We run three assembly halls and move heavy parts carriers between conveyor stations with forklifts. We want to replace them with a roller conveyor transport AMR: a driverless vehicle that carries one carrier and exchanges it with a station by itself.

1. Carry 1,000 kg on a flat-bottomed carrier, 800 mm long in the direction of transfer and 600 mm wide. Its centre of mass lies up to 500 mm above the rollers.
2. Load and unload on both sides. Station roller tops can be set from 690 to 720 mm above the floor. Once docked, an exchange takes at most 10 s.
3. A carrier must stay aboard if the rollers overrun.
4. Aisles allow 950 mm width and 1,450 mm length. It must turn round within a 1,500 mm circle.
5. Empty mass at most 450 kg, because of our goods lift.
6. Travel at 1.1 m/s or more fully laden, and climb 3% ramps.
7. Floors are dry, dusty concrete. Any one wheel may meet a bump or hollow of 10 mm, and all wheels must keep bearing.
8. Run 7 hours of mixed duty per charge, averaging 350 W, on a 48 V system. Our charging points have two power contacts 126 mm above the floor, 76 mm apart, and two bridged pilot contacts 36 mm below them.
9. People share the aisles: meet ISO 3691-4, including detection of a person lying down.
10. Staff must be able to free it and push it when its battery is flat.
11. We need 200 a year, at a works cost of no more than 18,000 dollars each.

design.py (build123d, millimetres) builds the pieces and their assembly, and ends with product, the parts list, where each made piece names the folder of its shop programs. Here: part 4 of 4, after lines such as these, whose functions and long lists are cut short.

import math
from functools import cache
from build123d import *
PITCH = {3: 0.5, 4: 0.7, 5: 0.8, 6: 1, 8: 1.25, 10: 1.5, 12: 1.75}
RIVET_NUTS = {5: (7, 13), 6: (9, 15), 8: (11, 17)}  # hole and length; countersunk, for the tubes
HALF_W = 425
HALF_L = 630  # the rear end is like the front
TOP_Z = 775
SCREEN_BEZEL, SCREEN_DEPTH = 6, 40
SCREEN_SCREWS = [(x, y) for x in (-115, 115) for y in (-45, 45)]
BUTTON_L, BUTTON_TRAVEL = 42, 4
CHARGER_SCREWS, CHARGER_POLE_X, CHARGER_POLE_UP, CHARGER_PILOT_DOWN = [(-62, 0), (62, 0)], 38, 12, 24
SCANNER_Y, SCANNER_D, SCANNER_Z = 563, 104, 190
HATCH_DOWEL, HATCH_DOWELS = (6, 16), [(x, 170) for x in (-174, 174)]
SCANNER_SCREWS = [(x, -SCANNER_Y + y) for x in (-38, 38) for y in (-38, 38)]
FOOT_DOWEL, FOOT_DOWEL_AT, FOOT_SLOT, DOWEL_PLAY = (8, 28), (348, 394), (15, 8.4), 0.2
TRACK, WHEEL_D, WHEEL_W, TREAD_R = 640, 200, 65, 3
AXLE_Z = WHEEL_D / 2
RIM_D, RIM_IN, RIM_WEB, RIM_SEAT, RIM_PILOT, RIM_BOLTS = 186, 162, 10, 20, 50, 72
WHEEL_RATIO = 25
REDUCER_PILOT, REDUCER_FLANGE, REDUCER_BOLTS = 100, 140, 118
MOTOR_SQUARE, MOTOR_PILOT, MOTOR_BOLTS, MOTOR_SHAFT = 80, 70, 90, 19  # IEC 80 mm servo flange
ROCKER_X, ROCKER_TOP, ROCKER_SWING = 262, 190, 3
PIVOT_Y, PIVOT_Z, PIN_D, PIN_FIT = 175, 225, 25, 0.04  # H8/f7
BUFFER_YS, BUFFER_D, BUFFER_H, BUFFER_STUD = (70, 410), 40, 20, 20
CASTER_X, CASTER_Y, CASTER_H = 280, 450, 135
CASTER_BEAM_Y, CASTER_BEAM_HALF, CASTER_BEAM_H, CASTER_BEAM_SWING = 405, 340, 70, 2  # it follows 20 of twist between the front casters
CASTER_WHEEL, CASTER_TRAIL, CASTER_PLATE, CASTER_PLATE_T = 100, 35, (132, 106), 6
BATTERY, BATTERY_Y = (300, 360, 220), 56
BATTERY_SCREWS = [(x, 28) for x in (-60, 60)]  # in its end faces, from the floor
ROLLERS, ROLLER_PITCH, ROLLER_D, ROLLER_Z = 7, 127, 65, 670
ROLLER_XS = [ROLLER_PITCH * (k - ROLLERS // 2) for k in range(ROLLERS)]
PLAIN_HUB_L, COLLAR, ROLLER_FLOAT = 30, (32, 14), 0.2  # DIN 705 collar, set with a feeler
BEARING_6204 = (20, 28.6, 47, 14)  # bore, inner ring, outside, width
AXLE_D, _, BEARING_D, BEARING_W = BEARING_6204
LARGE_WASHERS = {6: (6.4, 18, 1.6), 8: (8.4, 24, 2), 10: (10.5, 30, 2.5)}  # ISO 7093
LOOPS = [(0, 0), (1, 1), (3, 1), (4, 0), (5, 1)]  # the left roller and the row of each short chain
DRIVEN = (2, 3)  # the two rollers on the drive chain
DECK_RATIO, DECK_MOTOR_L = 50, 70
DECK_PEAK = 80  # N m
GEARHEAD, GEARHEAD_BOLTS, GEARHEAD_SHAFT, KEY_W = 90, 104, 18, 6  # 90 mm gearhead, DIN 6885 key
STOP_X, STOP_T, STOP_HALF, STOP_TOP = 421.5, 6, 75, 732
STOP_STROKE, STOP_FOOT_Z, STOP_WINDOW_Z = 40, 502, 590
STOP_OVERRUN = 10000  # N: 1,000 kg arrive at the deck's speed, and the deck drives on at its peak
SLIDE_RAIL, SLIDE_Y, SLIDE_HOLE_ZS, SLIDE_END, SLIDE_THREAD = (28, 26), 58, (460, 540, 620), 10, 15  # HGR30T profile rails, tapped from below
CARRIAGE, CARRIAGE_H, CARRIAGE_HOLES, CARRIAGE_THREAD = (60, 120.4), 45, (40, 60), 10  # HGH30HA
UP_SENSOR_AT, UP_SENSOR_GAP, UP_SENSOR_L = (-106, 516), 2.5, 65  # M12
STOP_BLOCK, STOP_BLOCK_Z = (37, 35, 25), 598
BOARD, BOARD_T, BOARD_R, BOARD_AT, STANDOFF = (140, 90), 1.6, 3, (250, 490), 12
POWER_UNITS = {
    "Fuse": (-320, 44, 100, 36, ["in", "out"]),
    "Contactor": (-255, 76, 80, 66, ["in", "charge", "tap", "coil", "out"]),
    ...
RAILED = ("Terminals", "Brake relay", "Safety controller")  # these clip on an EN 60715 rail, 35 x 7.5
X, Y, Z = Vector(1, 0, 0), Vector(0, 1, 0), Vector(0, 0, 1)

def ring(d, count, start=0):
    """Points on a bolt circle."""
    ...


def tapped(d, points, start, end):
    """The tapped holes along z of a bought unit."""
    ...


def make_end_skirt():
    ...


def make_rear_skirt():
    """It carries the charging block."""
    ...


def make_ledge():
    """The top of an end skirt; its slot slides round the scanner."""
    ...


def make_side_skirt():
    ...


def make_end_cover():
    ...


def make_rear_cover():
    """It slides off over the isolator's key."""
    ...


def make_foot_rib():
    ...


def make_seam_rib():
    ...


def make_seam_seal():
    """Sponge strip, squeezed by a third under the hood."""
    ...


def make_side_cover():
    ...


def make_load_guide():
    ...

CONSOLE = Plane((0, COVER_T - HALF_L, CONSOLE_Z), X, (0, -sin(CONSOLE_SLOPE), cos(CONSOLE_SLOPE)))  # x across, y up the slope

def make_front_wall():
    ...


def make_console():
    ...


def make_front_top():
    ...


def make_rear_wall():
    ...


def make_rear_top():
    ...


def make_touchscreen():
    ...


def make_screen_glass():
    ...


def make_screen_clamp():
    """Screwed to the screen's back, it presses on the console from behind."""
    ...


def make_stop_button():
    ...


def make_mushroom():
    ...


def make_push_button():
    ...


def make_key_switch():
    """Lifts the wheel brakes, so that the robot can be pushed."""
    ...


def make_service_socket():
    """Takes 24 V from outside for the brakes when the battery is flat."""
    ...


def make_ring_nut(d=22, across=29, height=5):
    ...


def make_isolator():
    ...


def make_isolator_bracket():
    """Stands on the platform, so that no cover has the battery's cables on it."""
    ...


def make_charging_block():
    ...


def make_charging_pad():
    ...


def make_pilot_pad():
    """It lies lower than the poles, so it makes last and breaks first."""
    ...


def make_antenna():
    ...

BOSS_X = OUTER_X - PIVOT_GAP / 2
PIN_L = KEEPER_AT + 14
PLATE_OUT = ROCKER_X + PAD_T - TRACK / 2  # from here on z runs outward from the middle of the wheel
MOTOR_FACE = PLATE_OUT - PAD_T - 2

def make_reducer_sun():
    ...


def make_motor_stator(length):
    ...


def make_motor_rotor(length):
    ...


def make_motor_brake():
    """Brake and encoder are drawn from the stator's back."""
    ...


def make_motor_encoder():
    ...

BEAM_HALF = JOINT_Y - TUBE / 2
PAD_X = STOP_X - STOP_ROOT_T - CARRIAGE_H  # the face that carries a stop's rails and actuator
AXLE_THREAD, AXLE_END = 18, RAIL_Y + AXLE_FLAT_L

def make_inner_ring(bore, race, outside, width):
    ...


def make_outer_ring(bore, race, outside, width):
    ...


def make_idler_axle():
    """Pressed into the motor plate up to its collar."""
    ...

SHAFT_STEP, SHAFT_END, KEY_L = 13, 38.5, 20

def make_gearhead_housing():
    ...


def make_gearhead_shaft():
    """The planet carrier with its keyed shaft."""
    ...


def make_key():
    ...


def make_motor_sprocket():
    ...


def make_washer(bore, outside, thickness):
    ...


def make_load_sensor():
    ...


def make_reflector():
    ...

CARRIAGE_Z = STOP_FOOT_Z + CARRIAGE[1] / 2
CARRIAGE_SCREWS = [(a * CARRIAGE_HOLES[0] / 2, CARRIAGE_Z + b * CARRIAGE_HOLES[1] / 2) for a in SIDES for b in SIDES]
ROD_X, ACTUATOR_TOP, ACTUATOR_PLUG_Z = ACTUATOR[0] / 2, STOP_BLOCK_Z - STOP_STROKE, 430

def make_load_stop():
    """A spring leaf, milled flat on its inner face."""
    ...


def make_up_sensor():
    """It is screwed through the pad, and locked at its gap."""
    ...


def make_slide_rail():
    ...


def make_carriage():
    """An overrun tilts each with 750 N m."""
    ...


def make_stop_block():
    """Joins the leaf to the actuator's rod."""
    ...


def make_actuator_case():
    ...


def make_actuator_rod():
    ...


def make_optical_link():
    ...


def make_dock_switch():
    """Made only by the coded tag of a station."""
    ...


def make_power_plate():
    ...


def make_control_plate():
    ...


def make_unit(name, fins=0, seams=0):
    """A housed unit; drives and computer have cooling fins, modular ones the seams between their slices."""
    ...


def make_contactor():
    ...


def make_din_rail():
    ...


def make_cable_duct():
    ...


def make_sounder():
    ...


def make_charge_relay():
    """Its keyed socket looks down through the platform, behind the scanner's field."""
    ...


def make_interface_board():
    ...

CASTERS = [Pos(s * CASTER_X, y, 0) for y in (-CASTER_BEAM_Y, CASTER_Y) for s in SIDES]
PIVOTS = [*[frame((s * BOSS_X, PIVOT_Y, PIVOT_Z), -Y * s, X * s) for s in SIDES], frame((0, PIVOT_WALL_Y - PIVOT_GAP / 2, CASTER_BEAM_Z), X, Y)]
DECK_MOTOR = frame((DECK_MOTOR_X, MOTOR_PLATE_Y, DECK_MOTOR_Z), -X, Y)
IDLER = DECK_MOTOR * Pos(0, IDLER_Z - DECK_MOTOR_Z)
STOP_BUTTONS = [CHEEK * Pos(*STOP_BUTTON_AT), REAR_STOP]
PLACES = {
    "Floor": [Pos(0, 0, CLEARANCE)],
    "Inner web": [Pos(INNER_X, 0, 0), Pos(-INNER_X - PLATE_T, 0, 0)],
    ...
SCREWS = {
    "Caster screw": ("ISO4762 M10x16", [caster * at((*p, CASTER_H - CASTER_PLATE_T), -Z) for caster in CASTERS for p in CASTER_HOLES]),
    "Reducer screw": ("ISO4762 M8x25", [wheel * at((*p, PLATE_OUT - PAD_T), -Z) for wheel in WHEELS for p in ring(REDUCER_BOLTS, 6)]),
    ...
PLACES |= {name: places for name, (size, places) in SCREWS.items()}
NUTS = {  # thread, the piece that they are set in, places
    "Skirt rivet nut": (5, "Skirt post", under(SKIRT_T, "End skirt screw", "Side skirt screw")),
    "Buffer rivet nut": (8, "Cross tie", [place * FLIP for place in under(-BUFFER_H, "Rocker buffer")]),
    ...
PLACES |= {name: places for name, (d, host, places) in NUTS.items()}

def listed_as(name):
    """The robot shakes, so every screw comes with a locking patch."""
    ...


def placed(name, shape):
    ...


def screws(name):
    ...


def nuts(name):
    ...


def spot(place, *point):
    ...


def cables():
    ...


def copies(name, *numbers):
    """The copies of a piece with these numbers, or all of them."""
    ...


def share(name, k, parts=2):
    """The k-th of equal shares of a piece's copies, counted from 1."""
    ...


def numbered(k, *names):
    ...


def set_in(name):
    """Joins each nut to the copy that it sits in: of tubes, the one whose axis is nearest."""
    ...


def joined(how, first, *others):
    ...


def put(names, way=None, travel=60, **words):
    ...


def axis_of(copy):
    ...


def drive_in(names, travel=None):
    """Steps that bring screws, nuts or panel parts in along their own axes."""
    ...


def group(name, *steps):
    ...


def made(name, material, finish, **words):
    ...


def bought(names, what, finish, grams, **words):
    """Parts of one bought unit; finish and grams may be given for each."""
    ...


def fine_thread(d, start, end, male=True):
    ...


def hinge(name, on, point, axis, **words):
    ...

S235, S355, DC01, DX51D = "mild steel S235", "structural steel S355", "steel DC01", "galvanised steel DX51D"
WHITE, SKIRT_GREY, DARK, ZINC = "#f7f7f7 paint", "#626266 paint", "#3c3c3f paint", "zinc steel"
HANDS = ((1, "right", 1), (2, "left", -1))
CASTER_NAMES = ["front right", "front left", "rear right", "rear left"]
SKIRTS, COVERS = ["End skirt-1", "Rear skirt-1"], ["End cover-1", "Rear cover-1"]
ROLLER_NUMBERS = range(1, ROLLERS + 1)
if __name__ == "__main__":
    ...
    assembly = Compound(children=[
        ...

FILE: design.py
        *placed("Idler axle", make_idler_axle()),  # Idler axle
        *placed("Idler washer", make_washer(*LARGE_WASHERS[8])),  # Idler washer
        *placed("Idler bearing inner ring", make_inner_ring(*BEARING_6204)),  # Idler bearing inner ring
        *placed("Idler bearing outer ring", make_outer_ring(*BEARING_6204)),  # Idler bearing outer ring
        *placed("Gearhead housing", make_gearhead_housing()),  # Gearhead housing
        *placed("Gearhead shaft", make_gearhead_shaft()),  # Gearhead shaft
        *placed("Shaft key", make_key()),  # Shaft key
        *placed("Gearhead sun", make_reducer_sun()),  # Gearhead sun
        *placed("Deck motor stator", make_motor_stator(DECK_MOTOR_L)),  # Deck motor stator
        *placed("Deck motor rotor", make_motor_rotor(DECK_MOTOR_L)),  # Deck motor rotor
        *placed("Deck motor brake", make_motor_brake()),  # Deck motor brake
        *placed("Deck motor encoder", make_motor_encoder()),  # Deck motor encoder
        *placed("Motor sprocket", make_motor_sprocket()),  # Motor sprocket
        *placed("Sprocket washer", make_washer(6.6, 22, 2)),  # Sprocket washer
        *placed("Motor plate washer", make_washer(10.5, 20, 2)),  # Motor plate washer
        *placed("Load sensor", make_load_sensor()),  # Load sensor
        *placed("Reflector", make_reflector()),  # Reflector
        *placed("Load stop", make_load_stop()),  # Load stop
        *placed("Stop block", make_stop_block()),  # Stop block
        *placed("Stop actuator", make_actuator_case()),  # Stop actuator
        *placed("Stop actuator rod", make_actuator_rod()),  # Stop actuator rod
        *placed("Linear guide rail", make_slide_rail()),  # Linear guide rail
        *placed("Linear guide carriage", make_carriage()),  # Linear guide carriage
        *placed("Stop sensor", make_up_sensor()),  # Stop sensor
        *placed("Sensor nut", make_ring_nut(12, 17)),  # Sensor nut
        *placed("Optical link", make_optical_link()),  # Optical link
        *placed("Dock switch", make_dock_switch()),  # Dock switch
        *placed("Power plate", make_power_plate()),  # Power plate
        *placed("Control plate", make_control_plate()),  # Control plate
        *placed("Fuse", make_unit("Fuse")),  # Fuse
        *placed("Contactor", make_contactor()),  # Contactor
        *placed("Control fuse", make_unit("Control fuse")),  # Control fuse
        *placed("Busbar block", make_unit("Busbar block", seams=1)),  # Busbar block
        *placed("Deck driver", make_unit("Deck driver", fins=7)),  # Deck driver
        *placed("Left amplifier", make_unit("Left amplifier", fins=8)),  # Left amplifier
        *placed("Right amplifier", make_unit("Right amplifier", fins=8)),  # Right amplifier
        *placed("Converter", make_unit("Converter", fins=6)),  # Converter
        *placed("Computer", make_unit("Computer", fins=13)),  # Computer
        *placed("Router", make_unit("Router")),  # Router
        *placed("Terminals", make_unit("Terminals", seams=11)),  # Terminals
        *placed("Brake relay", make_unit("Brake relay", seams=1)),  # Brake relay
        *placed("Safety controller", make_unit("Safety controller", seams=3)),  # Safety controller
        *placed("DIN rail", make_din_rail()),  # DIN rail
        *placed("Cable duct", make_cable_duct()),  # Cable duct
        *placed("Interface board", make_interface_board()),  # Interface board
        *placed("Board standoff", make_washer(3, 4.2, STANDOFF)),  # Board standoff
        *placed("Sounder", make_sounder()),  # Sounder
        *placed("Charge relay", make_charge_relay()),  # Charge relay
        *placed("End skirt", make_end_skirt()),  # End skirt
        *placed("Rear skirt", make_rear_skirt()),  # Rear skirt
        *placed("Side skirt", make_side_skirt()),  # Side skirt
        *placed("End cover", make_end_cover()),  # End cover
        *placed("Rear cover", make_rear_cover()),  # Rear cover
        *placed("Side cover", make_side_cover()),  # Side cover
        *placed("Load guide", make_load_guide()),  # Load guide
        *placed("Skirt ledge", make_ledge()),  # Skirt ledge
        *placed("Foot rib", make_foot_rib()),  # Foot rib
        *placed("Seam rib", make_seam_rib()),  # Seam rib
        *placed("Seam seal", make_seam_seal()),  # Seam seal
        *placed("Front hood wall", make_front_wall()),  # Front hood wall
        *placed("Console", make_console()),  # Console
        *placed("Front hood top", make_front_top()),  # Front hood top
        *placed("Rear hood wall", make_rear_wall()),  # Rear hood wall
        *placed("Rear hood top", make_rear_top()),  # Rear hood top
        *placed("Touchscreen", make_touchscreen()),  # Touchscreen
        *placed("Screen glass", make_screen_glass()),  # Screen glass
        *placed("Screen clamp", make_screen_clamp()),  # Screen clamp
        *placed("Emergency stop button", make_stop_button()),  # Emergency stop button
        *placed("Emergency stop head", make_mushroom()),  # Emergency stop head
        *placed("Power button", make_push_button()),  # Power button
        *placed("Reset button", make_push_button()),  # Reset button
        *placed("Brake release switch", make_key_switch()),  # Brake release switch
        *placed("Service socket", make_service_socket()),  # Service socket
        *placed("Isolator bracket", make_isolator_bracket()),  # Isolator bracket
        *placed("Isolator switch", make_isolator()),  # Isolator switch
        *placed("Charging block", make_charging_block()),  # Charging block
        *placed("Charging contact", make_charging_pad()),  # Charging contact
        *placed("Pilot contact", make_pilot_pad()),  # Pilot contact
        *placed("Antenna", make_antenna()),  # Antenna
        *placed("Antenna nut", make_ring_nut(12, 17)),  # Antenna nut
        *placed("Ring nut", make_ring_nut()),  # Ring nut
        *screws("Caster screw"),  # Caster screw, thread lock
        *screws("Reducer screw"),  # Reducer screw, thread lock
        *screws("Wheel screw"),  # Wheel screw, thread lock
        *screws("Wheel motor screw"),  # Wheel motor screw, thread lock
        *screws("Keeper screw"),  # Keeper screw, thread lock
        *screws("Strap screw"),  # Strap screw, thread lock
        *screws("Clamp screw"),  # Clamp screw, thread lock
        *screws("Bracket screw"),  # Bracket screw, thread lock
        *screws("Connector screw"),  # Connector screw, thread lock
        *screws("Battery screw"),  # Battery screw, thread lock
        *screws("Battery stop screw"),  # Battery stop screw, thread lock
        *screws("Hatch screw"),  # Hatch screw, thread lock
        *screws("Scanner screw"),  # Scanner screw, thread lock
        *screws("Levelling screw"),  # Levelling screw, thread lock
        *screws("Charger screw"),  # Charger screw, thread lock
        *screws("Frame bolt"),  # Frame bolt, thread lock
        *screws("Pan screw"),  # Pan screw, thread lock
        *screws("Tray screw"),  # Tray screw, thread lock
        *screws("Rail screw"),  # Rail screw, thread lock
        *screws("Guide bar screw"),  # Guide bar screw, thread lock
        *screws("Axle bolt"),  # Axle bolt, thread lock
        *screws("Collar screw"),  # Collar screw, thread lock
        *screws("Guard screw"),  # Guard screw, thread lock
        *screws("Sensor screw"),  # Sensor screw, thread lock
        *screws("Reflector screw"),  # Reflector screw, thread lock
        *screws("Gearhead screw"),  # Gearhead screw, thread lock
        *screws("Deck motor screw"),  # Deck motor screw, thread lock
        *screws("Sprocket screw"),  # Sprocket screw, thread lock
        *screws("Idler screw"),  # Idler screw, thread lock
        *screws("Jack screw"),  # Jack screw, thread lock
        *screws("Motor plate screw"),  # Motor plate screw, thread lock
        *screws("Slide rail screw"),  # Slide rail screw, thread lock
        *screws("Carriage screw"),  # Carriage screw, thread lock
        *screws("Block screw"),  # Block screw, thread lock
        *screws("Actuator screw"),  # Actuator screw, thread lock
        *screws("Push rod screw"),  # Push rod screw, thread lock
        *screws("Link screw"),  # Link screw, thread lock
        *screws("Power unit screw"),  # Power unit screw, thread lock
        *screws("Control unit screw"),  # Control unit screw, thread lock
        *screws("DIN rail screw"),  # DIN rail screw, thread lock
        *screws("Board screw"),  # Board screw, thread lock
        *screws("Duct screw"),  # Duct screw, thread lock
        *screws("Plate screw"),  # Plate screw, thread lock
        *screws("Sounder screw"),  # Sounder screw, thread lock
        *screws("Relay screw"),  # Relay screw, thread lock
        *screws("Isolator screw"),  # Isolator screw, thread lock
        *screws("Screen screw"),  # Screen screw, thread lock
        *screws("Foot rib screw"),  # Foot rib screw, thread lock
        *screws("Shelf screw"),  # Shelf screw, thread lock
        *screws("End skirt screw"),  # End skirt screw, thread lock
        *screws("Side skirt screw"),  # Side skirt screw, thread lock
        *screws("End cover screw"),  # End cover screw, thread lock
        *screws("Side cover screw"),  # Side cover screw, thread lock
        *screws("Hood screw"),  # Hood screw, thread lock
        *nuts("Skirt rivet nut"),  # Skirt rivet nut
        *nuts("Buffer rivet nut"),  # Buffer rivet nut
        *nuts("Post rivet nut"),  # Post rivet nut
        *nuts("Beam rivet nut"),  # Beam rivet nut
        *nuts("Tie rivet nut"),  # Tie rivet nut
        *nuts("Rail rivet nut"),  # Rail rivet nut
        *nuts("Tray rivet nut"),  # Tray rivet nut
        *nuts("Power plate nut"),  # Power plate nut
        *nuts("Control plate nut"),  # Control plate nut
        *nuts("Shelf nut"),  # Shelf nut
        *nuts("Foot rib nut"),  # Foot rib nut
    ])

    pieces = {}
    for name in ["Floor", "Inner web", "Outer web", "Front bulkhead", "Rear bulkhead", "Corner pad", "Caster pad", "Pivot wall", "Cross tie", "Skirt post", "Cable bar", "Hatch", "Scanner shelf",
                 "Skirt bracket", "Battery guide", "Battery ledge", "Frame foot", "Frame post", "Cross beam", "Side beam", "Stop pad", "Cover lug", "Deck tie", "Motor beam", "Jack lug", "Deck rail", "Guide bar"]:
        pieces |= made(name, S235, DARK)
    for name in ["End cover", "Rear cover", "Side cover", "Foot rib", "Seam rib", "Load guide", "Front hood wall", "Console", "Front hood top", "Rear hood wall", "Rear hood top"]:
        pieces |= made(name, DC01, WHITE)
    for name in ["End skirt", "Rear skirt", "Skirt ledge", "Side skirt"]:
        pieces |= made(name, DC01, SKIRT_GREY)
    for name in ["Battery bracket", "Battery stop", "Pin keeper", "Motor plate", "Roller tube", "Isolator bracket"]:
        pieces |= made(name, S235, ZINC)
    for name in ["Power plate", "Control plate", "Screen clamp", "Drip tray"]:
        pieces |= made(name, DX51D, ZINC)
    for piece in [
        made("Platform", "aluminium 5052-H32", "#4a4a4d paint"), made("Deck pan", DC01, DARK), made("Pan rim", DC01, DARK), made("Chain guard", DC01, DARK), made("Seam seal", "foam", "#b4b4b4 plastic"),
        made("Rocker plate", S355, DARK), made("Caster beam", S355, DARK), made("Stop beam", S355, DARK), made("Pivot boss", S355, DARK), made("Pivot pin", "alloy steel 42CrMo4", "steel"),
        made("Wheel rim", "cast iron", DARK),
        made("Tyre", "TPU", "#b5651d rubber"),
        made("Roller axle", "hardened shaft steel", "steel"), made("Plain hub", S355, ZINC), made("Sprocket hub", S355, ZINC), made("Roller spacer", S235, ZINC),
        made("Motor sprocket", "steel C45", "blackened steel"), made("Idler sprocket", "steel C45", "blackened steel"), made("Idler axle", "steel C45", "blackened steel"),
        made("Stop block", "aluminium 6061-T6", "aluminium"),
        made("Load stop", "wear steel 450 HB", DARK),
        made("Interface board", "FR4", "green plastic"),
        bought(["Reducer housing", "Reducer sun", "Reducer output"], f"planetary reducer {WHEEL_RATIO}:1, 180 N m peak, 8 kN on its sealed output flange", ("blackened steel", "steel", "steel"), (3500, 190, 1650), material="steel",
               threads=(tapped(8, ring(REDUCER_BOLTS, 6), PLATE_OUT, PLATE_OUT + 12) + tapped(5, ring(MOTOR_BOLTS, 4, 45), MOTOR_FACE, MOTOR_FACE + 13), None, tapped(8, ring(RIM_BOLTS, 6), RIM_SEAT, RIM_SEAT - 14))),
        bought(["Wheel motor stator", "Wheel motor rotor", "Wheel motor brake", "Wheel motor encoder"], "brushless servo motor 48 V 750 W 3000 rpm 2.4 N m, with spring brake 4 N m and two-channel 17-bit safety encoder",
               ("black paint", "steel", "aluminium", "black plastic"), (1900, 900, 750, 150)),
        bought(["Caster plate", "Caster fork", "Caster wheel"], "twin-wheel swivel caster 100 mm, 500 kg, double ball race, polyurethane", (ZINC, ZINC, "#b5651d plastic"), (1050, 950, 550)),
        bought("Rocker buffer", "polyurethane rubber buffer 40 x 20, 90 Shore A, with M8 stud", "black rubber", 55, threads=[{"male": True, "d": 8, "pitch": PITCH[8], "from": [0, 0, BUFFER_H], "to": [0, 0, BUFFER_H + BUFFER_STUD]}]),
        bought("Battery", "LiFePO4 battery pack 51.2 V 54 Ah, 60 A, with BMS protection, thermistor and blind-mate socket", "#2b4f8c paint", 40000,
               threads=[{"male": False, "d": 6, "pitch": 1, "from": [x, BATTERY[1] / 2, z], "to": [x, BATTERY[1] / 2 - 14, z]} for x, z in BATTERY_SCREWS]),
        bought("Battery connector", "floating blind-mate connector 80 V 100 A, two poles and CAN", "black plastic", 120),
        bought(["Safety scanner", "Scanner window"], "safety laser scanner 24 V 4 W, 275 degrees", ("#161616 plastic", "#262626 plastic"), (550, 120), threads=(tapped(5, [(x, y + SCANNER_Y) for x, y in SCANNER_SCREWS], 0, 12), None)),
        bought("Grommet", "oblong cable grommet 54 x 24", "black rubber", 6, material="rubber"),
        bought("Cable clamp", "three-way cable clamp, polyamide", "black plastic", 40, material="PA6"), bought("Edge trim", "self-adhesive edge trim for 10 mm plate, PVC", "black plastic", 110, material="PVC"),
        bought("Pivot bush", "self-lubricating flanged bush ISO 4379 F 25x32x30, bronze with graphite plugs", "bronze", 85, material="phosphor bronze"),
        bought("Pivot shim", "pack of shim rings DIN 988 25x35", "steel", 7, material="steel"),
        bought("Shaft collar", "shaft collar DIN 705 A 20", ZINC, 52, material="steel", threads=[{"male": False, "d": 6, "pitch": 1, "from": [0, COLLAR[0] / 2, COLLAR[1] / 2], "to": [0, AXLE_D / 2, COLLAR[1] / 2]}]),
        bought(["Axle washer", "Idler washer"], "washer ISO 7093 M8", ZINC, 6), bought("Rail washer", "washer ISO 7093 M6", ZINC, 3), bought("Frame washer", "washer ISO 7093 M10", ZINC, 12),
        bought("Linear guide rail", "linear guide rail HGR30T, 180 long", "steel", 805, material="steel",
               threads=[{"male": False, "d": 8, "pitch": PITCH[8], "from": [0, 0, z], "to": [SLIDE_THREAD, 0, z]} for z in SLIDE_HOLE_ZS]),
        bought("Linear guide carriage", "linear guide ball carriage HGH30HA, sealed, 920 N m", "steel", 1160, material="steel",
               threads=[{"male": False, "d": 8, "pitch": PITCH[8], "from": [CARRIAGE_H, *p], "to": [CARRIAGE_H - CARRIAGE_THREAD, *p]} for p in CARRIAGE_SCREWS]),
        bought("Stop sensor", "inductive safety sensor M12, 24 V, two channels, 4 mm range", "stainless steel", 40, threads=fine_thread(12, CARRIAGE_H - UP_SENSOR_GAP, CARRIAGE_H - UP_SENSOR_GAP - UP_SENSOR_L)),
        bought("Antistatic strap", "antistatic strap 24 x 3, conductive rubber", "black rubber", 10, material="rubber"),
        bought("Roller chain", "roller chain 08B-1, 12.7 mm pitch, 36 links", "steel", 320), bought("Drive chain", "roller chain 08B-1, 12.7 mm pitch, 78 links", "steel", 690),
        bought(["Gearhead housing", "Gearhead sun", "Gearhead shaft"], f"planetary gearbox {DECK_RATIO}:1, 100 N m peak, keyed shaft", ("#9a9da1 paint", "steel", "steel"), (2600, 190, 400), material="steel",
               threads=(tapped(8, ring(GEARHEAD_BOLTS, 4, 45), 0, -14) + tapped(5, ring(MOTOR_BOLTS, 4, 45), MOTOR_FACE, MOTOR_FACE + 13), None, tapped(6, [(0, 0)], SHAFT_END, SHAFT_END - 14))),
        bought(["Deck motor stator", "Deck motor rotor", "Deck motor brake", "Deck motor encoder"], "brushless motor 48 V 400 W 3000 rpm 1.3 N m, with spring brake and Hall encoder",
               ("black paint", "steel", "aluminium", "black plastic"), (1200, 600, 750, 150)),
        {f"Idler bearing {part} ring": {"bought": "BEARING 6204"} for part in ("inner", "outer")},
        bought("Shaft key", "parallel key DIN 6885 A 6x6x20", "steel", 5), bought("Sprocket washer", "washer ISO 7094 M6", ZINC, 5),
        bought(["Stop actuator", "Stop actuator rod"], "linear actuator 24 V 20 W, 200 N, 40 mm stroke, self-locking lead screw, end switches and Hall encoder", ("aluminium", "stainless steel"), (520, 110),
               threads=(None, tapped(6, [(ROD_X, 0)], STOP_BLOCK_Z, STOP_BLOCK_Z - 13))),
        bought("Load sensor", "retro-reflective photoelectric sensor 24 V PNP", "#141414 plastic", 45), bought("Reflector", "prism reflector 46 x 26 on a foot", "#303030 plastic", 12),
        bought("Optical link", "optical data coupler 24 V, 8 bit", "#141414 plastic", 90), bought("Dock switch", "coded RFID safety sensor 24 V, two channels, 40 mm range", "yellow plastic", 80),
        bought("Charge relay", "charging relay 60 V 60 A, 24 V coil with suppressor, mirror contact, 50 A fuse and keyed socket", "black plastic", 420),
        bought("Fuse", "fuse holder with 63 A 80 V fuse", "black plastic", 140), bought("Contactor", "DC contactor 80 V 100 A, 24 V coil, with precharge and suppressor", "black plastic", 420),
        bought("Control fuse", "fuse holder with 10 A 80 V fuse", "black plastic", 60),
        bought("Busbar block", "two-pole distribution block 125 A, with fuses of 30, 30 and 15 A", "grey plastic", 260), bought("Deck driver", "brushless motor driver 48 V 15 A, 30 A peak, 24 V logic, CAN, STO, brake output", "black paint", 480),
        *[bought(name, "servo amplifier 48 V 25 A, 70 A peak, 24 V logic, CAN, STO, brake output, safe speed output", "black paint", 850) for name in ("Left amplifier", "Right amplifier")],
        bought("Converter", "DC-DC converter 48 V to 24 V 10 A, isolated", "aluminium", 560), bought("Computer", "fanless navigation computer 24 V 25 W, with inertial sensor, CAN and Ethernet", "aluminium", 1400),
        bought("Router", "WLAN router and Ethernet switch 24 V 5 W", "#2b4f8c paint", 380), bought("Terminals", "fused terminal blocks and diode terminals 24 V, with DIN rail clip", "grey plastic", 200),
        bought("Brake relay", "safety relay 24 V, two channels of forcibly guided contacts 6 A, with diode terminals, suppressors and DIN rail clip", "yellow plastic", 260),
        bought("Safety controller", "safety controller with speed monitor and safety relay outputs 24 V 6 W, with DIN rail clip", "yellow plastic", 620),
        bought("DIN rail", "top-hat rail EN 60715 35 x 7.5", ZINC, 70, material="steel"), bought("Cable duct", "slotted cable duct 80 x 56, PVC", "grey plastic", 300, material="PVC"),
        bought("Sounder", "voice sounder 24 V 3 W", "black plastic", 130),
        bought(["Touchscreen", "Screen glass"], "touch panel 10 inch 24 V 9 W, Ethernet, with gasket", ("#48484a plastic", "#38383a plastic"), (1400, 120), threads=(tapped(4, SCREEN_SCREWS, -SCREEN_DEPTH, 10 - SCREEN_DEPTH), None)),
        bought(["Emergency stop button", "Emergency stop head"], "emergency stop switch 22 mm, 2 NC, 24 V, latching, twist to release", ("#c8320a plastic", "#f5400c plastic"), (45, 15), threads=(fine_thread(22, 0, -14), None)),
        bought("Power button", "illuminated push button switch 22 mm 24 V", "#f0c8d2 plastic", 30, threads=fine_thread(22, 0, -14)),
        bought("Reset button", "push button switch 22 mm 24 V, blue", "blue plastic", 30, threads=fine_thread(22, 0, -14)),
        bought("Brake release switch", "key switch 22 mm 24 V 3 A, 1 NO and 2 NC", "black plastic", 60, threads=fine_thread(22, 0, -14)),
        bought("Service socket", "keyed panel socket 22 mm 24 V 5 A", "black plastic", 25, threads=fine_thread(22, 0, -14)),
        bought("Isolator switch", "battery isolator switch 80 V 100 A", "#c0281e plastic", 160, threads=fine_thread(22, 0, 9)),
        bought(["Charging block", "Charging contact", "Pilot contact"], "charging contact plate 60 V 40 A, two poles and two pilot contacts, with lead and keyed plug", ("black plastic", "copper", "copper"), (180, 48, 6),
               threads=(tapped(5, CHARGER_SCREWS, 0, 8), None, None)),
        bought("Antenna", "WLAN puck antenna with M12 stud", "black plastic", 40, threads=fine_thread(12, 0, -14)),
        bought(["Antenna nut", "Sensor nut"], "lock nut M12x1", "brass", 5, threads=fine_thread(12, 0, 5, False)), bought("Ring nut", "lock nut M22x1", "brass", 14, threads=fine_thread(22, 0, 5, False)),
        {"Bearing inner ring": {"bought": "BEARING 6204"}, "Bearing outer ring": {"bought": "BEARING 6204"}, "Board standoff": {"bought": f"STANDOFF M3x{STANDOFF}"}},
        {"Motor plate washer": {"bought": "ISO7089 M10"}, "Jack nut": {"bought": "ISO4032 M10"}},
        {name: {"bought": f"ISO2338 {d}x{length}"} for name, (d, length) in (("Hatch dowel", HATCH_DOWEL), ("Frame dowel", FOOT_DOWEL))},
        *[bought(name, f"countersunk blind rivet nut M{d}", ZINC, d * d // 10, material="steel", set=True, threads=tapped(d, [(0, 0)], -d, -RIVET_NUTS[d][1])) if "rivet" in name else {name: {"bought": f"CLINCH M{d}"}}
          for name, (d, host, places) in NUTS.items()],
        {listed_as(name): {"bought": size, **({"finish": ZINC} if name == "Shelf screw" else {})} for name, (size, places) in SCREWS.items()},
    ]:
        pieces |= piece

    REDUCER, MOTOR = ["Reducer housing", "Reducer sun", "Reducer output"], ["Wheel motor stator", "Wheel motor rotor", "Wheel motor brake", "Wheel motor encoder"]
    GEARBOX, DECK_SERVO = ["Gearhead housing", "Gearhead sun", "Gearhead shaft"], ["Deck motor stator", "Deck motor rotor", "Deck motor brake", "Deck motor encoder"]
    caster = lambda k: [*numbered(k, "Caster plate", "Caster fork"), *share("Caster wheel", k, 4)]
    bearing = lambda k: numbered(k, "Bearing inner ring", "Bearing outer ring")

    bodies, joints, joins, stops, couples, drives = {"chassis": []}, [], [], [], [], []
    for k, hand, s in HANDS:
        axle = (s * TRACK / 2, 0, AXLE_Z)
        bodies[f"{hand} rocker"] = [*numbered(k, "Rocker plate", "Pivot boss", "Reducer housing", "Wheel motor stator", "Wheel motor brake", "Wheel motor encoder"), *numbered(k + 2, "Caster pad", "Caster plate"),
                                    *share("Pivot bush", k, 3), *share("Reducer screw", k), *share("Wheel motor screw", k), *share("Caster screw", k + 2, 4)]
        bodies[f"{hand} wheel"] = [*numbered(k, "Reducer output", "Wheel rim", "Tyre"), *share("Wheel screw", k)]
        bodies[f"{hand} rotor"] = numbered(k, "Wheel motor rotor", "Reducer sun")
        bodies[f"{hand} stop"] = [*numbered(k, "Load stop", "Stop block", "Stop actuator rod", "Push rod screw"), *share("Linear guide carriage", k), *share("Carriage screw", k), *share("Block screw", k)]
        joints += [hinge(f"{hand} rocker", "chassis", (s * BOSS_X, PIVOT_Y, PIVOT_Z), X, range=[-ROCKER_SWING, ROCKER_SWING], holds_by="load"),  # the floor holds it, under wheel and caster
                   hinge(f"{hand} wheel", f"{hand} rocker", axle, X), hinge(f"{hand} rotor", f"{hand} rocker", axle, X),
                   {"name": f"{hand} stop", "type": "slide", "on": "chassis", "moves": f"{hand} stop", "at": [s * (PAD_X + ROD_X), 0, CARRIAGE_Z], "axis": [0, 0, 1], "range": [-STOP_STROKE, 0]}]
        stops += [{"joint": f"{hand} rocker", "at": -ROCKER_SWING, "between": numbered(k, "Rocker plate", "Rocker buffer")},
                  {"joint": f"{hand} rocker", "at": ROCKER_SWING, "between": [f"Rocker plate-{k}", f"Rocker buffer-{k + 2}"]},
                  {"joint": f"{hand} stop", "at": -STOP_STROKE, "between": numbered(k, "Stop block", "Stop actuator")},
                  {"joint": f"{hand} stop", "at": 0, "between": numbered(k, "Stop actuator rod", "Stop actuator")}]
        couples.append({"follows": f"{hand} rotor", "drive": f"{hand} wheel", "ratio": WHEEL_RATIO, "between": numbered(k, "Reducer sun", "Reducer output"), "unit": True})
        drives += [{"joint": f"{hand} wheel", "by": numbered(k, "Wheel motor stator", "Wheel motor rotor"), "rated": 54, "peak": 160, "speed": 720, "brake": True},
                   {"joint": f"{hand} stop", "by": numbered(k, "Stop actuator", "Stop actuator rod"), "rated": 200, "peak": 200, "speed": 35, "brake": True}]  # its brake is the self-locking screw
        # chassis and rocker: MIG fillet welds
        joins += joined("weld", f"Inner web-{k}", "Floor-1", "Front bulkhead-1", "Rear bulkhead-1", "Pivot wall-1", "Cable bar-1", *copies("Cross tie", k, k + 2, k + 4), f"Battery ledge-{k}") + joined("weld", "Floor-1", f"Battery guide-{k}")
        joins += joined("weld", f"Outer web-{k}", "Front bulkhead-1", "Rear bulkhead-1", *copies("Cross tie", k, k + 2, k + 4), *copies("Corner pad", k, k + 2), *share("Skirt post", k))
        joins += joined("weld", "Caster beam-1", f"Caster pad-{k}") + joined("weld", "Front bulkhead-1", f"Corner pad-{k + 1}")
        joins += joined("weld", f"Rocker plate-{k}", f"Pivot boss-{k}", f"Caster pad-{k + 2}")
        joins += joined("overmould", f"Tyre-{k}", f"Wheel rim-{k}")
        # upper frame: MIG; skin: TIG stitches, ground flush outside
        joins += joined("weld", f"Side beam-{k}", *copies("Frame post", k, k + 2)) + joined("weld", f"Deck tie-{k}", *copies("Cross beam"), "Motor beam-1")
        joins += joined("weld", f"Stop beam-{k}", f"Stop pad-{k}", *share("Cover lug", k), *copies("Cross beam"))
        joins += joined("weld", f"Hatch-{k}", f"Scanner shelf-{k}", f"Skirt bracket-{k}") + joined("weld", SKIRTS[k - 1], f"Skirt ledge-{k}")
        joins += joined("weld", COVERS[k - 1], f"Foot rib-{k}", f"Seam rib-{k}") + joined("glue", f"Seam rib-{k}", f"Seam seal-{k}")
    bodies["front rocker"] = ["Caster beam-1", "Pivot boss-3", *share("Pivot bush", 3, 3), *copies("Caster pad", 1, 2), *copies("Caster plate", 1, 2), *share("Caster screw", 1)]
    joints.append(hinge("front rocker", "chassis", PIVOTS[2].position, Y, range=[-CASTER_BEAM_SWING, CASTER_BEAM_SWING], holds_by="load"))  # the floor holds it, under both casters
    stops += [{"joint": "front rocker", "at": -s * CASTER_BEAM_SWING, "between": ["Caster beam-1", f"Rocker buffer-{k + 4}"]} for k, hand, s in HANDS]
    for k in (1, 2, 3):
        joins += joined("press", f"Pivot boss-{k}", *share("Pivot bush", k, 3)) + joined("press", f"Corner pad-{k}", f"Frame dowel-{k}")
    joins += joined("weld", "Caster beam-1", "Pivot boss-3") + joined("weld", "Deck pan-1", "Pan rim-1")
    joins += joined("weld", "Floor-1", "Pivot wall-1", "Rear bulkhead-1") + joined("weld", "Rear bulkhead-1", *copies("Corner pad", 1, 4))
    joins += joined("press", "Front bulkhead-1", *share("Hatch dowel", 1)) + joined("press", "Rear bulkhead-1", *share("Hatch dowel", 2))
    joins += joined("weld", "Motor beam-1", "Jack lug-1") + joined("press", "Motor plate-1", "Idler axle-1")
    joins += [[*numbered(k, "Frame foot", "Frame post"), "weld"] for k in range(1, 5)]
    joins += joined("weld", "Cross beam-1", *copies("Frame post", 2, 3)) + joined("weld", "Cross beam-2", *copies("Frame post", 1, 4))

    joins += joined("weld", "Front hood wall-1", "Seam rib-3", "Load guide-1", "Console-1", "Front hood top-1") + joined("weld", "Front hood top-1", "Console-1", "Load guide-1")
    joins += joined("weld", "Rear hood wall-1", "Seam rib-4", "Load guide-2", "Rear hood top-1") + joined("weld", "Rear hood top-1", "Load guide-2")
    joins += [join for name in NUTS for join in set_in(name)]
    joins += joined("glue", "Platform-1", "Edge trim-1")  # by the trim's own foam tape
    joins += joined("press", "Control plate-1", *copies("Board standoff")) + joined("clamp", "DIN rail-1", *numbered(1, *RAILED))
    joins += joined("glue", "Touchscreen-1", "Screen glass-1") + joined("glue", "Charging block-1", *copies("Charging contact"), *copies("Pilot contact"))  # bonded and potted by their makers

    for k, name in enumerate(CASTER_NAMES, 1):
        place = CASTERS[k - 1]
        bodies[f"{name} swivel"], bodies[f"{name} caster"] = [f"Caster fork-{k}"], share("Caster wheel", k, 4)
        joints += [hinge(f"{name} swivel", "front rocker" if k < 3 else f"{name.split()[1]} rocker", spot(place, 0, 0, CASTER_H - 20), Z),
                   hinge(f"{name} caster", f"{name} swivel", spot(place, 0, CASTER_TRAIL, CASTER_WHEEL / 2), X)]

    for k, end in ((1, "front"), (2, "rear")):
        name, button = f"{end} stop button", numbered(k, "Emergency stop head", "Emergency stop button")
        bodies[name] = button[:1]
        joints.append({"name": name, "type": "slide", "on": "chassis", "moves": name, "at": list(STOP_BUTTONS[k - 1].position), "axis": list(axis_of(button[0])), "range": [-BUTTON_TRAVEL, 0], "holds_by": button})
        stops.append({"joint": name, "at": -BUTTON_TRAVEL, "between": button})

    bodies["deck drive"] = numbered(1, "Gearhead shaft", "Shaft key", "Motor sprocket", "Sprocket washer", "Sprocket screw")
    bodies["deck rotor"], bodies["idler"] = numbered(1, "Deck motor rotor", "Gearhead sun"), numbered(1, "Idler sprocket", "Idler bearing outer ring")
    joins += joined("press", *bodies["idler"])
    joints += [hinge(name, "chassis", place.position, Y) for name, place in (("deck drive", DECK_MOTOR), ("deck rotor", DECK_MOTOR), ("idler", IDLER))]
    couples += [{"follows": "deck rotor", "drive": "deck drive", "ratio": DECK_RATIO, "between": numbered(1, "Gearhead sun", "Gearhead shaft"), "unit": True},
                {"follows": "idler", "drive": "deck drive", "between": numbered(1, "Idler sprocket", "Motor sprocket"), "belt": "Drive chain-1", "crossed": True}]
    drives.append({"joint": "deck drive", "by": numbered(1, "Deck motor stator", "Deck motor rotor"), "rated": 55, "peak": DECK_PEAK, "speed": 360, "brake": True})
    for k in ROLLER_NUMBERS:
        bodies[f"roller {k}"] = [*numbered(k, "Roller tube", "Plain hub", "Sprocket hub"), *copies("Bearing outer ring", k, k + ROLLERS)]
        joints.append(hinge(f"roller {k}", "chassis", (ROLLER_XS[k - 1], 0, ROLLER_Z), Y))
        joins += joined("weld", f"Roller tube-{k}", f"Plain hub-{k}", f"Sprocket hub-{k}")
        joins += joined("press", f"Plain hub-{k}", f"Bearing outer ring-{k}") + joined("press", f"Sprocket hub-{k}", f"Bearing outer ring-{k + ROLLERS}")
    couples += [{"follows": f"roller {k + 1}", "drive": "deck drive", "between": [f"Sprocket hub-{k + 1}", "Motor sprocket-1"], "belt": "Drive chain-1"} for k in DRIVEN]
    for n, (k, row) in sorted(enumerate(LOOPS, 1), key=lambda loop: abs(loop[1][0] - DRIVEN[0])):
        follower, driver = (k + 1, k + 2) if k < DRIVEN[0] else (k + 2, k + 1)
        couples.append({"follows": f"roller {follower}", "drive": f"roller {driver}", "between": copies("Sprocket hub", follower, driver), "belt": f"Roller chain-{n}"})

    def chassis_steps():
        yield put("Floor-1")
        yield put(copies("Inner web"), Z)
        yield put("Pivot wall-1", -Y)
        yield put(copies("Battery guide"), Z)
        yield put(copies("Battery ledge"), Z)
        yield put(["Front bulkhead-1", "Rear bulkhead-1"], Z, 300)
        yield put([*copies("Cross tie"), "Cable bar-1"], Z, 120)
        for k, hand, s in HANDS:
            yield put(f"Outer web-{k}", X * s)
            yield put(share("Skirt post", k), X * s)
        yield put(copies("Corner pad"), Z)
        yield from drive_in(copies("Skirt rivet nut") + copies("Buffer rivet nut"), 20)
        yield from drive_in(copies("Hatch dowel") + copies("Frame dowel"), 20)

    def pivot_steps(k, name, way):
        """The gap is gauged first, and the shims are made up to it."""
        yield put(f"@{name} rocker", -Z, 300)
        yield put(share("Pivot shim", k, 3), -Z, 220)
        yield put(f"Pivot pin-{k}", way, PIN_L + 10)
        yield put(f"Pin keeper-{k}", -Z, 20)
        yield from drive_in(share("Keeper screw", k, 3))

    def caster_beam_steps():
        yield group("front rocker", put("Caster beam-1"), put("Pivot boss-3", Y), put(copies("Caster pad", 1, 2), -Z), *drive_in(share("Pivot bush", 3, 3), 40),
                    put(caster(1), -Z), put(caster(2), -Z), *drive_in(share("Caster screw", 1)))
        yield from pivot_steps(3, "front", -Y)

    def running_gear_steps(k, hand, s):
        yield group(f"{hand} wheel", put(f"Wheel rim-{k}"), put(f"Tyre-{k}", in_place="poured"))  # injected round the rim in its mould
        yield group(f"{hand} rocker", put(f"Rocker plate-{k}"), put(f"Pivot boss-{k}", X * s, 140), put(f"Caster pad-{k + 2}", -Z), *drive_in(share("Pivot bush", k, 3), 40),
                    put(numbered(k, *REDUCER), X * s), *drive_in(share("Reducer screw", k)), put(numbered(k, *MOTOR), -X * s), *drive_in(share("Wheel motor screw", k)),
                    put(f"@{hand} wheel", X * s, 80), *drive_in(share("Wheel screw", k)), put(caster(k + 2), -Z), *drive_in(share("Caster screw", k + 2, 4)))
        yield from pivot_steps(k, hand, X * s)
        yield put(f"Cable clamp-{k}", Z, 100)
        yield from drive_in(share("Clamp screw", k))

    def electrics_steps():
        yield group("power plate", put("Power plate-1"), *drive_in(copies("Power plate nut"), 10))
        yield group("control plate", put("Control plate-1"), *drive_in(copies("Control plate nut"), 10), put(copies("Board standoff"), -X, 20), put("DIN rail-1", X), *drive_in(copies("DIN rail screw")))
        yield put("@power plate", Z)
        yield put("@control plate", Z)
        for k, hand, s in HANDS:
            yield put(f"Cable duct-{k}", X * s, 100)
        yield from drive_in(copies("Duct screw"))
        yield put(numbered(1, *POWER_UNITS), -X, 100)
        yield put("Safety controller-1", -Y, 280)
        yield put("Brake relay-1", -Y, 150)
        yield put("Terminals-1", -Y, 100)
        yield put(["Computer-1", "Router-1", "Interface board-1"], X, 100)
        yield from drive_in(copies("Power unit screw")) + drive_in(copies("Control unit screw")) + drive_in(copies("Board screw"))
        yield put(["Sounder-1", "Charge relay-1"], Z)
        yield from drive_in(copies("Sounder screw") + copies("Relay screw"))

    def stop_steps(k, hand, s):
        yield put(share("Linear guide rail", k), X * s)
        yield from drive_in(share("Slide rail screw", k))
        yield put(share("Linear guide carriage", k), Z, 120)
        yield put(numbered(k, "Stop actuator", "Stop actuator rod"), X * s)
        yield from drive_in(share("Actuator screw", k))
        yield put(f"@{hand} stop", X * s)
        yield from drive_in(share("Carriage screw", k)) + drive_in(copies("Push rod screw", k))
        yield put(f"Stop sensor-{k}", -X * s, UP_SENSOR_L)
        yield from drive_in(copies("Sensor nut", k), 30)

    def frame_steps():
        for k, hand, s in HANDS:
            yield group(f"{hand} side frame", put(f"Side beam-{k}"), put(f"Frame post-{k}", Y * s), put(f"Frame post-{k + 2}", -Y * s), put(copies("Frame foot", k, k + 2), -Z))
            yield group(f"{hand} stop beam", put(f"Stop beam-{k}"), put(f"Stop pad-{k}", X * s), *drive_in(share("Cover lug", k), 60))
            yield group(f"{hand} stop", put(f"Load stop-{k}"), put(f"Stop block-{k}", -X * s), *drive_in(share("Block screw", k)))
        yield group("idler", put("Idler sprocket-1"), put(numbered(1, "Idler bearing inner ring", "Idler bearing outer ring"), Y, 20))
        yield group("deck drive", put("Motor plate-1"), put("Idler axle-1", Y, 20), put(numbered(1, *GEARBOX), -Y), *drive_in(copies("Gearhead screw")),
                    put(numbered(1, *DECK_SERVO), -Y), *drive_in(copies("Deck motor screw")), put("Shaft key-1", -X, 15), put("Motor sprocket-1", Y, 35),
                    put("Sprocket washer-1", Y, 10), *drive_in(copies("Sprocket screw")), put("@idler", Y), put("Idler washer-1", Y), *drive_in(copies("Idler screw")))
        yield group("jack screw", put(copies("Jack screw")), put("Jack nut-1", -Z, 30))
        yield group("frame", put("Motor beam-1"), put("Jack lug-1", Z), put(copies("Deck tie"), Z), put(copies("Cross beam"), Z), put("@right stop beam", X, 120), put("@left stop beam", -X, 120),
                    put("@right side frame", X), put("@left side frame", -X), *drive_in([nut for name in ("Post", "Beam", "Tie", "Rail", "Tray") for nut in copies(f"{name} rivet nut")], 20),
                    put("@deck drive", -Z, 180), put(copies("Motor plate washer"), Y, 10), *drive_in(copies("Motor plate screw")), put("@jack screw", Z, 30),
                    *[step for hand in HANDS for step in stop_steps(*hand)], put(copies("Optical link") + copies("Dock switch"), Z), *drive_in(copies("Link screw")))
        yield put("@frame", Z, 300)
        for copy, place in zip(copies("Frame washer"), PLACES["Frame washer"]):
            x, y, _ = place.position
            yield put(copy, path=[[0, 0, 10], [0, math.copysign(90, y), 0] if abs(y) > BEAM_HALF else [math.copysign(90, x), 0, 0]])
        yield from drive_in(copies("Frame bolt"), 280)
        yield from drive_in(copies("Plate screw"))

    def deck_steps():
        for k in ROLLER_NUMBERS:
            yield group(f"roller {k}", put(f"Roller tube-{k}"), put(f"Plain hub-{k}", -Y), put(f"Sprocket hub-{k}", Y), put(bearing(k + ROLLERS), Y, 20), put(f"Roller axle-{k}", -Y, 2 * AXLE_END + 10),
                        put(bearing(k), -Y, 45), put(f"Roller spacer-{k}", -Y, 30), put(f"Roller spacer-{k + ROLLERS}", Y, 15), put(f"Shaft collar-{k}", -Y, 25), *drive_in(copies("Collar screw", k)))
        # The collars are set once the axles are bolted; each chain is laid on open and closed by its joining link
        yield group("deck", put("Deck rail-2"), *[put(f"@roller {k}", Z, 100) for k in ROLLER_NUMBERS], put("Deck rail-1", -Y),
                    *drive_in(copies("Axle washer"), 10), *drive_in(copies("Axle bolt")), *[put(copy, in_place="wound") for copy in copies("Roller chain")])
        yield group("front guide bar", put("Guide bar-1"), put(copies("Reflector"), Z), *drive_in(copies("Reflector screw")))
        yield group("rear guide bar", put("Guide bar-2"), put("Chain guard-1", -Z), *drive_in(copies("Guard screw")), put(copies("Load sensor"), Z), *drive_in(copies("Sensor screw")))
        yield group("pan", put("Deck pan-1"), put("Pan rim-1", Z))
        yield put("@pan", Z, 160)
        yield from drive_in(copies("Pan screw"))
        yield put("@deck", Z, 160)
        yield from drive_in(copies("Rail washer"), 10) + drive_in(copies("Rail screw"))
        yield put("Drive chain-1", in_place="wound")  # closed by its joining link, then tensioned by the jack screw
        yield put("Drip tray-1", Y, 150)
        yield from drive_in(copies("Tray screw"))
        yield put("@front guide bar", Z)
        yield put("@rear guide bar", Z, 130)  # the chain guard's tongues go down between the hubs
        yield from drive_in(copies("Guide bar screw"))

    def closing_steps():
        yield put("Battery-1", Y, 450)
        yield put("Battery stop-1", path=[[0, -60, 0], [0, 0, 70]])
        yield from drive_in(copies("Battery stop screw"))
        yield put("Battery bracket-2", Y, 80)
        yield from drive_in(share("Bracket screw", 2)) + drive_in(copies("Battery screw"))
        yield group("isolator", put("Isolator bracket-1"), put("Isolator switch-1", -Y), *drive_in(["Ring nut-6"], 45))
        yield put("@isolator", Y, 120)
        yield from drive_in(copies("Isolator screw"))
        for k, end, way in ((1, "front", -Y), (2, "rear", Y)):
            yield group(f"{end} hatch", put(f"Hatch-{k}"), put(numbered(k, "Scanner shelf", "Skirt bracket"), way), *drive_in(share("Shelf nut", k), 10), put(f"Grommet-{k}", way, 15),
                        *drive_in(share("Levelling screw", k)), put(numbered(k, "Safety scanner", "Scanner window"), Z, 80), *drive_in(share("Scanner screw", k)))
            yield group(f"{end} cover", put(f"Foot rib-{k}"), *drive_in(share("Foot rib nut", k), 10), put(COVERS[k - 1], Z), put(f"Seam rib-{k}", Z), put(f"Seam seal-{k}", Z))
            fitting, fixing = (["Power button-1"], ["Ring nut-7"]) if k == 1 else (["Charging block-1", *copies("Charging contact"), *copies("Pilot contact")], copies("Charger screw"))
            yield group(f"{end} skirt", put(SKIRTS[k - 1]), put(f"Skirt ledge-{k}", Z), put(fitting, way), *drive_in(fixing, 40))
            for name, *fixings in (("cover", "End cover screw", "Foot rib screw"), ("hatch", "Hatch screw"), ("skirt", "End skirt screw", "Shelf screw")):
                yield put(f"@{end} {name}", way, 220)
                yield from [step for screw in fixings for step in drive_in(share(screw, k))]
        button = lambda k: put(numbered(k, "Emergency stop button", "Emergency stop head"), axis_of(f"Emergency stop button-{k}"))
        yield group("front hood", put("Front hood wall-1"), put("Seam rib-3", -Z), put("Load guide-1", Y), put("Console-1", Z, 220), put("Front hood top-1", Z),
                    put(["Touchscreen-1", "Screen glass-1"], CONSOLE.z_dir, 70), put(copies("Screen clamp"), -CONSOLE.z_dir, 20), *drive_in(copies("Screen screw")), button(1), *drive_in(["Ring nut-1"], 45))
        yield group("rear hood", put("Rear hood wall-1"), put("Seam rib-4", -Z), put("Load guide-2", -Y), put("Rear hood top-1", Z, 120), button(2), put(numbered(1, "Reset button", "Brake release switch", "Service socket"), Y),
                    *drive_in(["Antenna-1"], 30), *drive_in([*copies("Ring nut", 2, 3, 4, 5), "Antenna nut-1"], 45))
        yield put("@front hood", Z, 250)
        yield put("@rear hood", Z, 250)
        yield from drive_in(copies("Hood screw"))
        for k, hand, s in HANDS:
            yield put(numbered(k, "Side skirt", "Side cover"), X * s)
        yield from drive_in(copies("Side skirt screw")) + drive_in(copies("Side cover screw"))

    # Each weldment is coated before rivet nuts, bushes and bought units go in; the cables are laid before the skin goes on.
    # The leads of hatches, end skirts and hoods have slack and keyed plugs: they are plugged while the piece still stands off.
    order = [group("chassis", *chassis_steps()), put("@chassis"), put(copies("Rocker buffer"), -Z, BUFFER_STUD + 5), *caster_beam_steps(), *[step for hand in HANDS for step in running_gear_steps(*hand)],
             group("connector", put("Battery bracket-1"), put("Battery connector-1", -Y, 25), *drive_in(copies("Connector screw"))),
             put("Antistatic strap-1", X), *drive_in(copies("Strap screw")), put("@connector", Y, 40), *drive_in(share("Bracket screw", 1)), put("Platform-1", Z), put("Edge trim-1", Z),
             *electrics_steps(), *frame_steps(), *deck_steps(), *closing_steps()]

    # Supply rails
    #   48 V: battery, 51.2 V, 60 A lasting and 70 A for 5 s -> blind-mate connector -> 63 A fuse -> isolator -> contactor -> busbar block, in 16 mm2; minus goes straight to the block.
    #         The block's fuses: 30 A for each amplifier, in 2 x 4 mm2, and 15 A for the deck driver, in 2 x 2.5 mm2. The drives limit their joint draw to the battery's.
    #         Charging, 40 A in 2 x 6 mm2: contacts -> keyed plug -> charge relay with 50 A fuse -> the isolator's switched side.
    #         The relay's coil is fed by a safety output of the safety controller, through both pilot contacts and a bridge in the station; the controller reads its mirror contact.
    #         It closes at the computer's request, only at rest and with no stop button pushed. The computer opens it before the robot leaves; pushed away, the pilots break first.
    #   24 V: tap ahead of the contactor -> 10 A control fuse -> converter, 10 A -> fused terminals -> computer, router, screen, safety controller, interface board, and the logic of all
    #         three drives, which so keep CAN and encoders through every stop.
    # Loads
    #   Wheel motors, 20 A rated: each from its amplifier (25 A, 70 A peak) in 4 x 2.5 mm2; the amplifier reads the encoder, and hands its second channel on to the safety controller.
    #   Wheel brakes, 0.5 A: from their amplifiers or from the brake release switch, through diodes and then two contacts in series of the brake relay, which the safety controller
    #         holds and reads back. With a flat battery the service socket feeds switch, safety controller and computer through diode terminals, for pushing or to start a charge.
    #   Deck motor, 11 A: from the deck driver (15 A, 30 A peak) in 4 x 1.5 mm2, which also lifts its brake and reads its encoder, by a cable each.
    #   Stop actuators, 1 A: from the interface board's two bridges (3.6 A peak), each through a relay of the safety controller; their end switches and encoders go to the board alone.
    #   Stop sensors: 24 V and two safety outputs each, at the safety controller. They are on only within 8 of the top of the stroke.
    #   Load sensors and sounder: interface board. Optical links and power button: computer. Scanners: 24 V, field selection and safety outputs at the safety controller, data at the router.
    # Stop circuit (ISO 3691-4)
    #   The safety controller picks the scanners' fields by the wheels' speed and direction. The computer may ask for the short docking field, which holds only under 0.3 m/s, as do turns on the spot.
    #   A scanner trip: the motors brake along a watched ramp (SS1), of 1.5 m/s2 forward and 1.2 in reverse; at rest follow STO and the brake relay. The contactor stays shut.
    #         The fields are sized for a floor of friction 0.3, on which the stop from full speed takes 0.66 m; a tripped field is kept for 1.5 s, whatever the encoders say.
    #   A stop button: the same ramp, then STO of all drives, the brake relay, the contactor, the charge relay and both actuator relays; with the brake release on, at once.
    #         If the ramp fails, STO and the brake relay follow at once, so both spring brakes close whatever the amplifiers do.
    #   Wheels and deck have an STO line each. The wheels have torque only with both stop sensors on, the charge relay open and the brake release off; the deck, and the stop on that side, only at rest with a dock switch made.
    # The units are fanless; air rises through the platform's middle window and leaves by the side vents.
    product = {
        "name": "Roller conveyor transport robot (AMR), 1000 kg",
        "yearly": 200,
        "pieces": pieces,
        "bodies": bodies,
        "joins": joins,
        "joints": joints,
        "stops": stops,
        "couples": couples,
        "drives": drives,
        "rolls": {"along": [0, -1, 0], "wheels": [*[[f"{hand} wheel", f"Tyre-{k}"] for k, hand, s in HANDS], *[[f"{name} caster", *share("Caster wheel", k, 4)] for k, name in enumerate(CASTER_NAMES, 1)]]},
        "tools": [{"on": "Roller axle-4", "at": [0, 0, ROLLER_Z + ROLLER_D / 2], "payload_kg": 1000}],
        "carries": [{"on": copies("Roller tube"), "newtons": 9810}],
        "cables": cables(),
        "order": order,
        "show": [{"move": {"left stop": -STOP_STROKE}, "seconds": 1.2}, {"move": {"deck drive": 360}, "seconds": 1, "steady": True}, {"move": {"left stop": 0}, "seconds": 1.2}, {"move": {"roll": 600}, "seconds": 1.5},
                 {"move": {"right stop": -STOP_STROKE}, "seconds": 1.2}, {"move": {"deck drive": 720}, "seconds": 1, "steady": True}, {"move": {"right stop": 0}, "seconds": 1.2}, {"move": {"roll": 0}, "seconds": 1.5}],
        "spec": {"size": [2 * HALF_L, 2 * HALF_W, TOP_Z], "grams": 350000,
                 "loads": [{"on": f"Load stop-{k}", "newtons": STOP_OVERRUN, "way": [s, 0, 0], "at": [s * (STOP_X - STOP_T), 0, ROLLER_Z + ROLLER_D / 2 + 10]} for k, hand, s in HANDS],
                 "volts": 48, "watts": 350, "run_hours": 7},  # in mixed duty; about 4.5 hours if it never stops and is always fully laden
    }
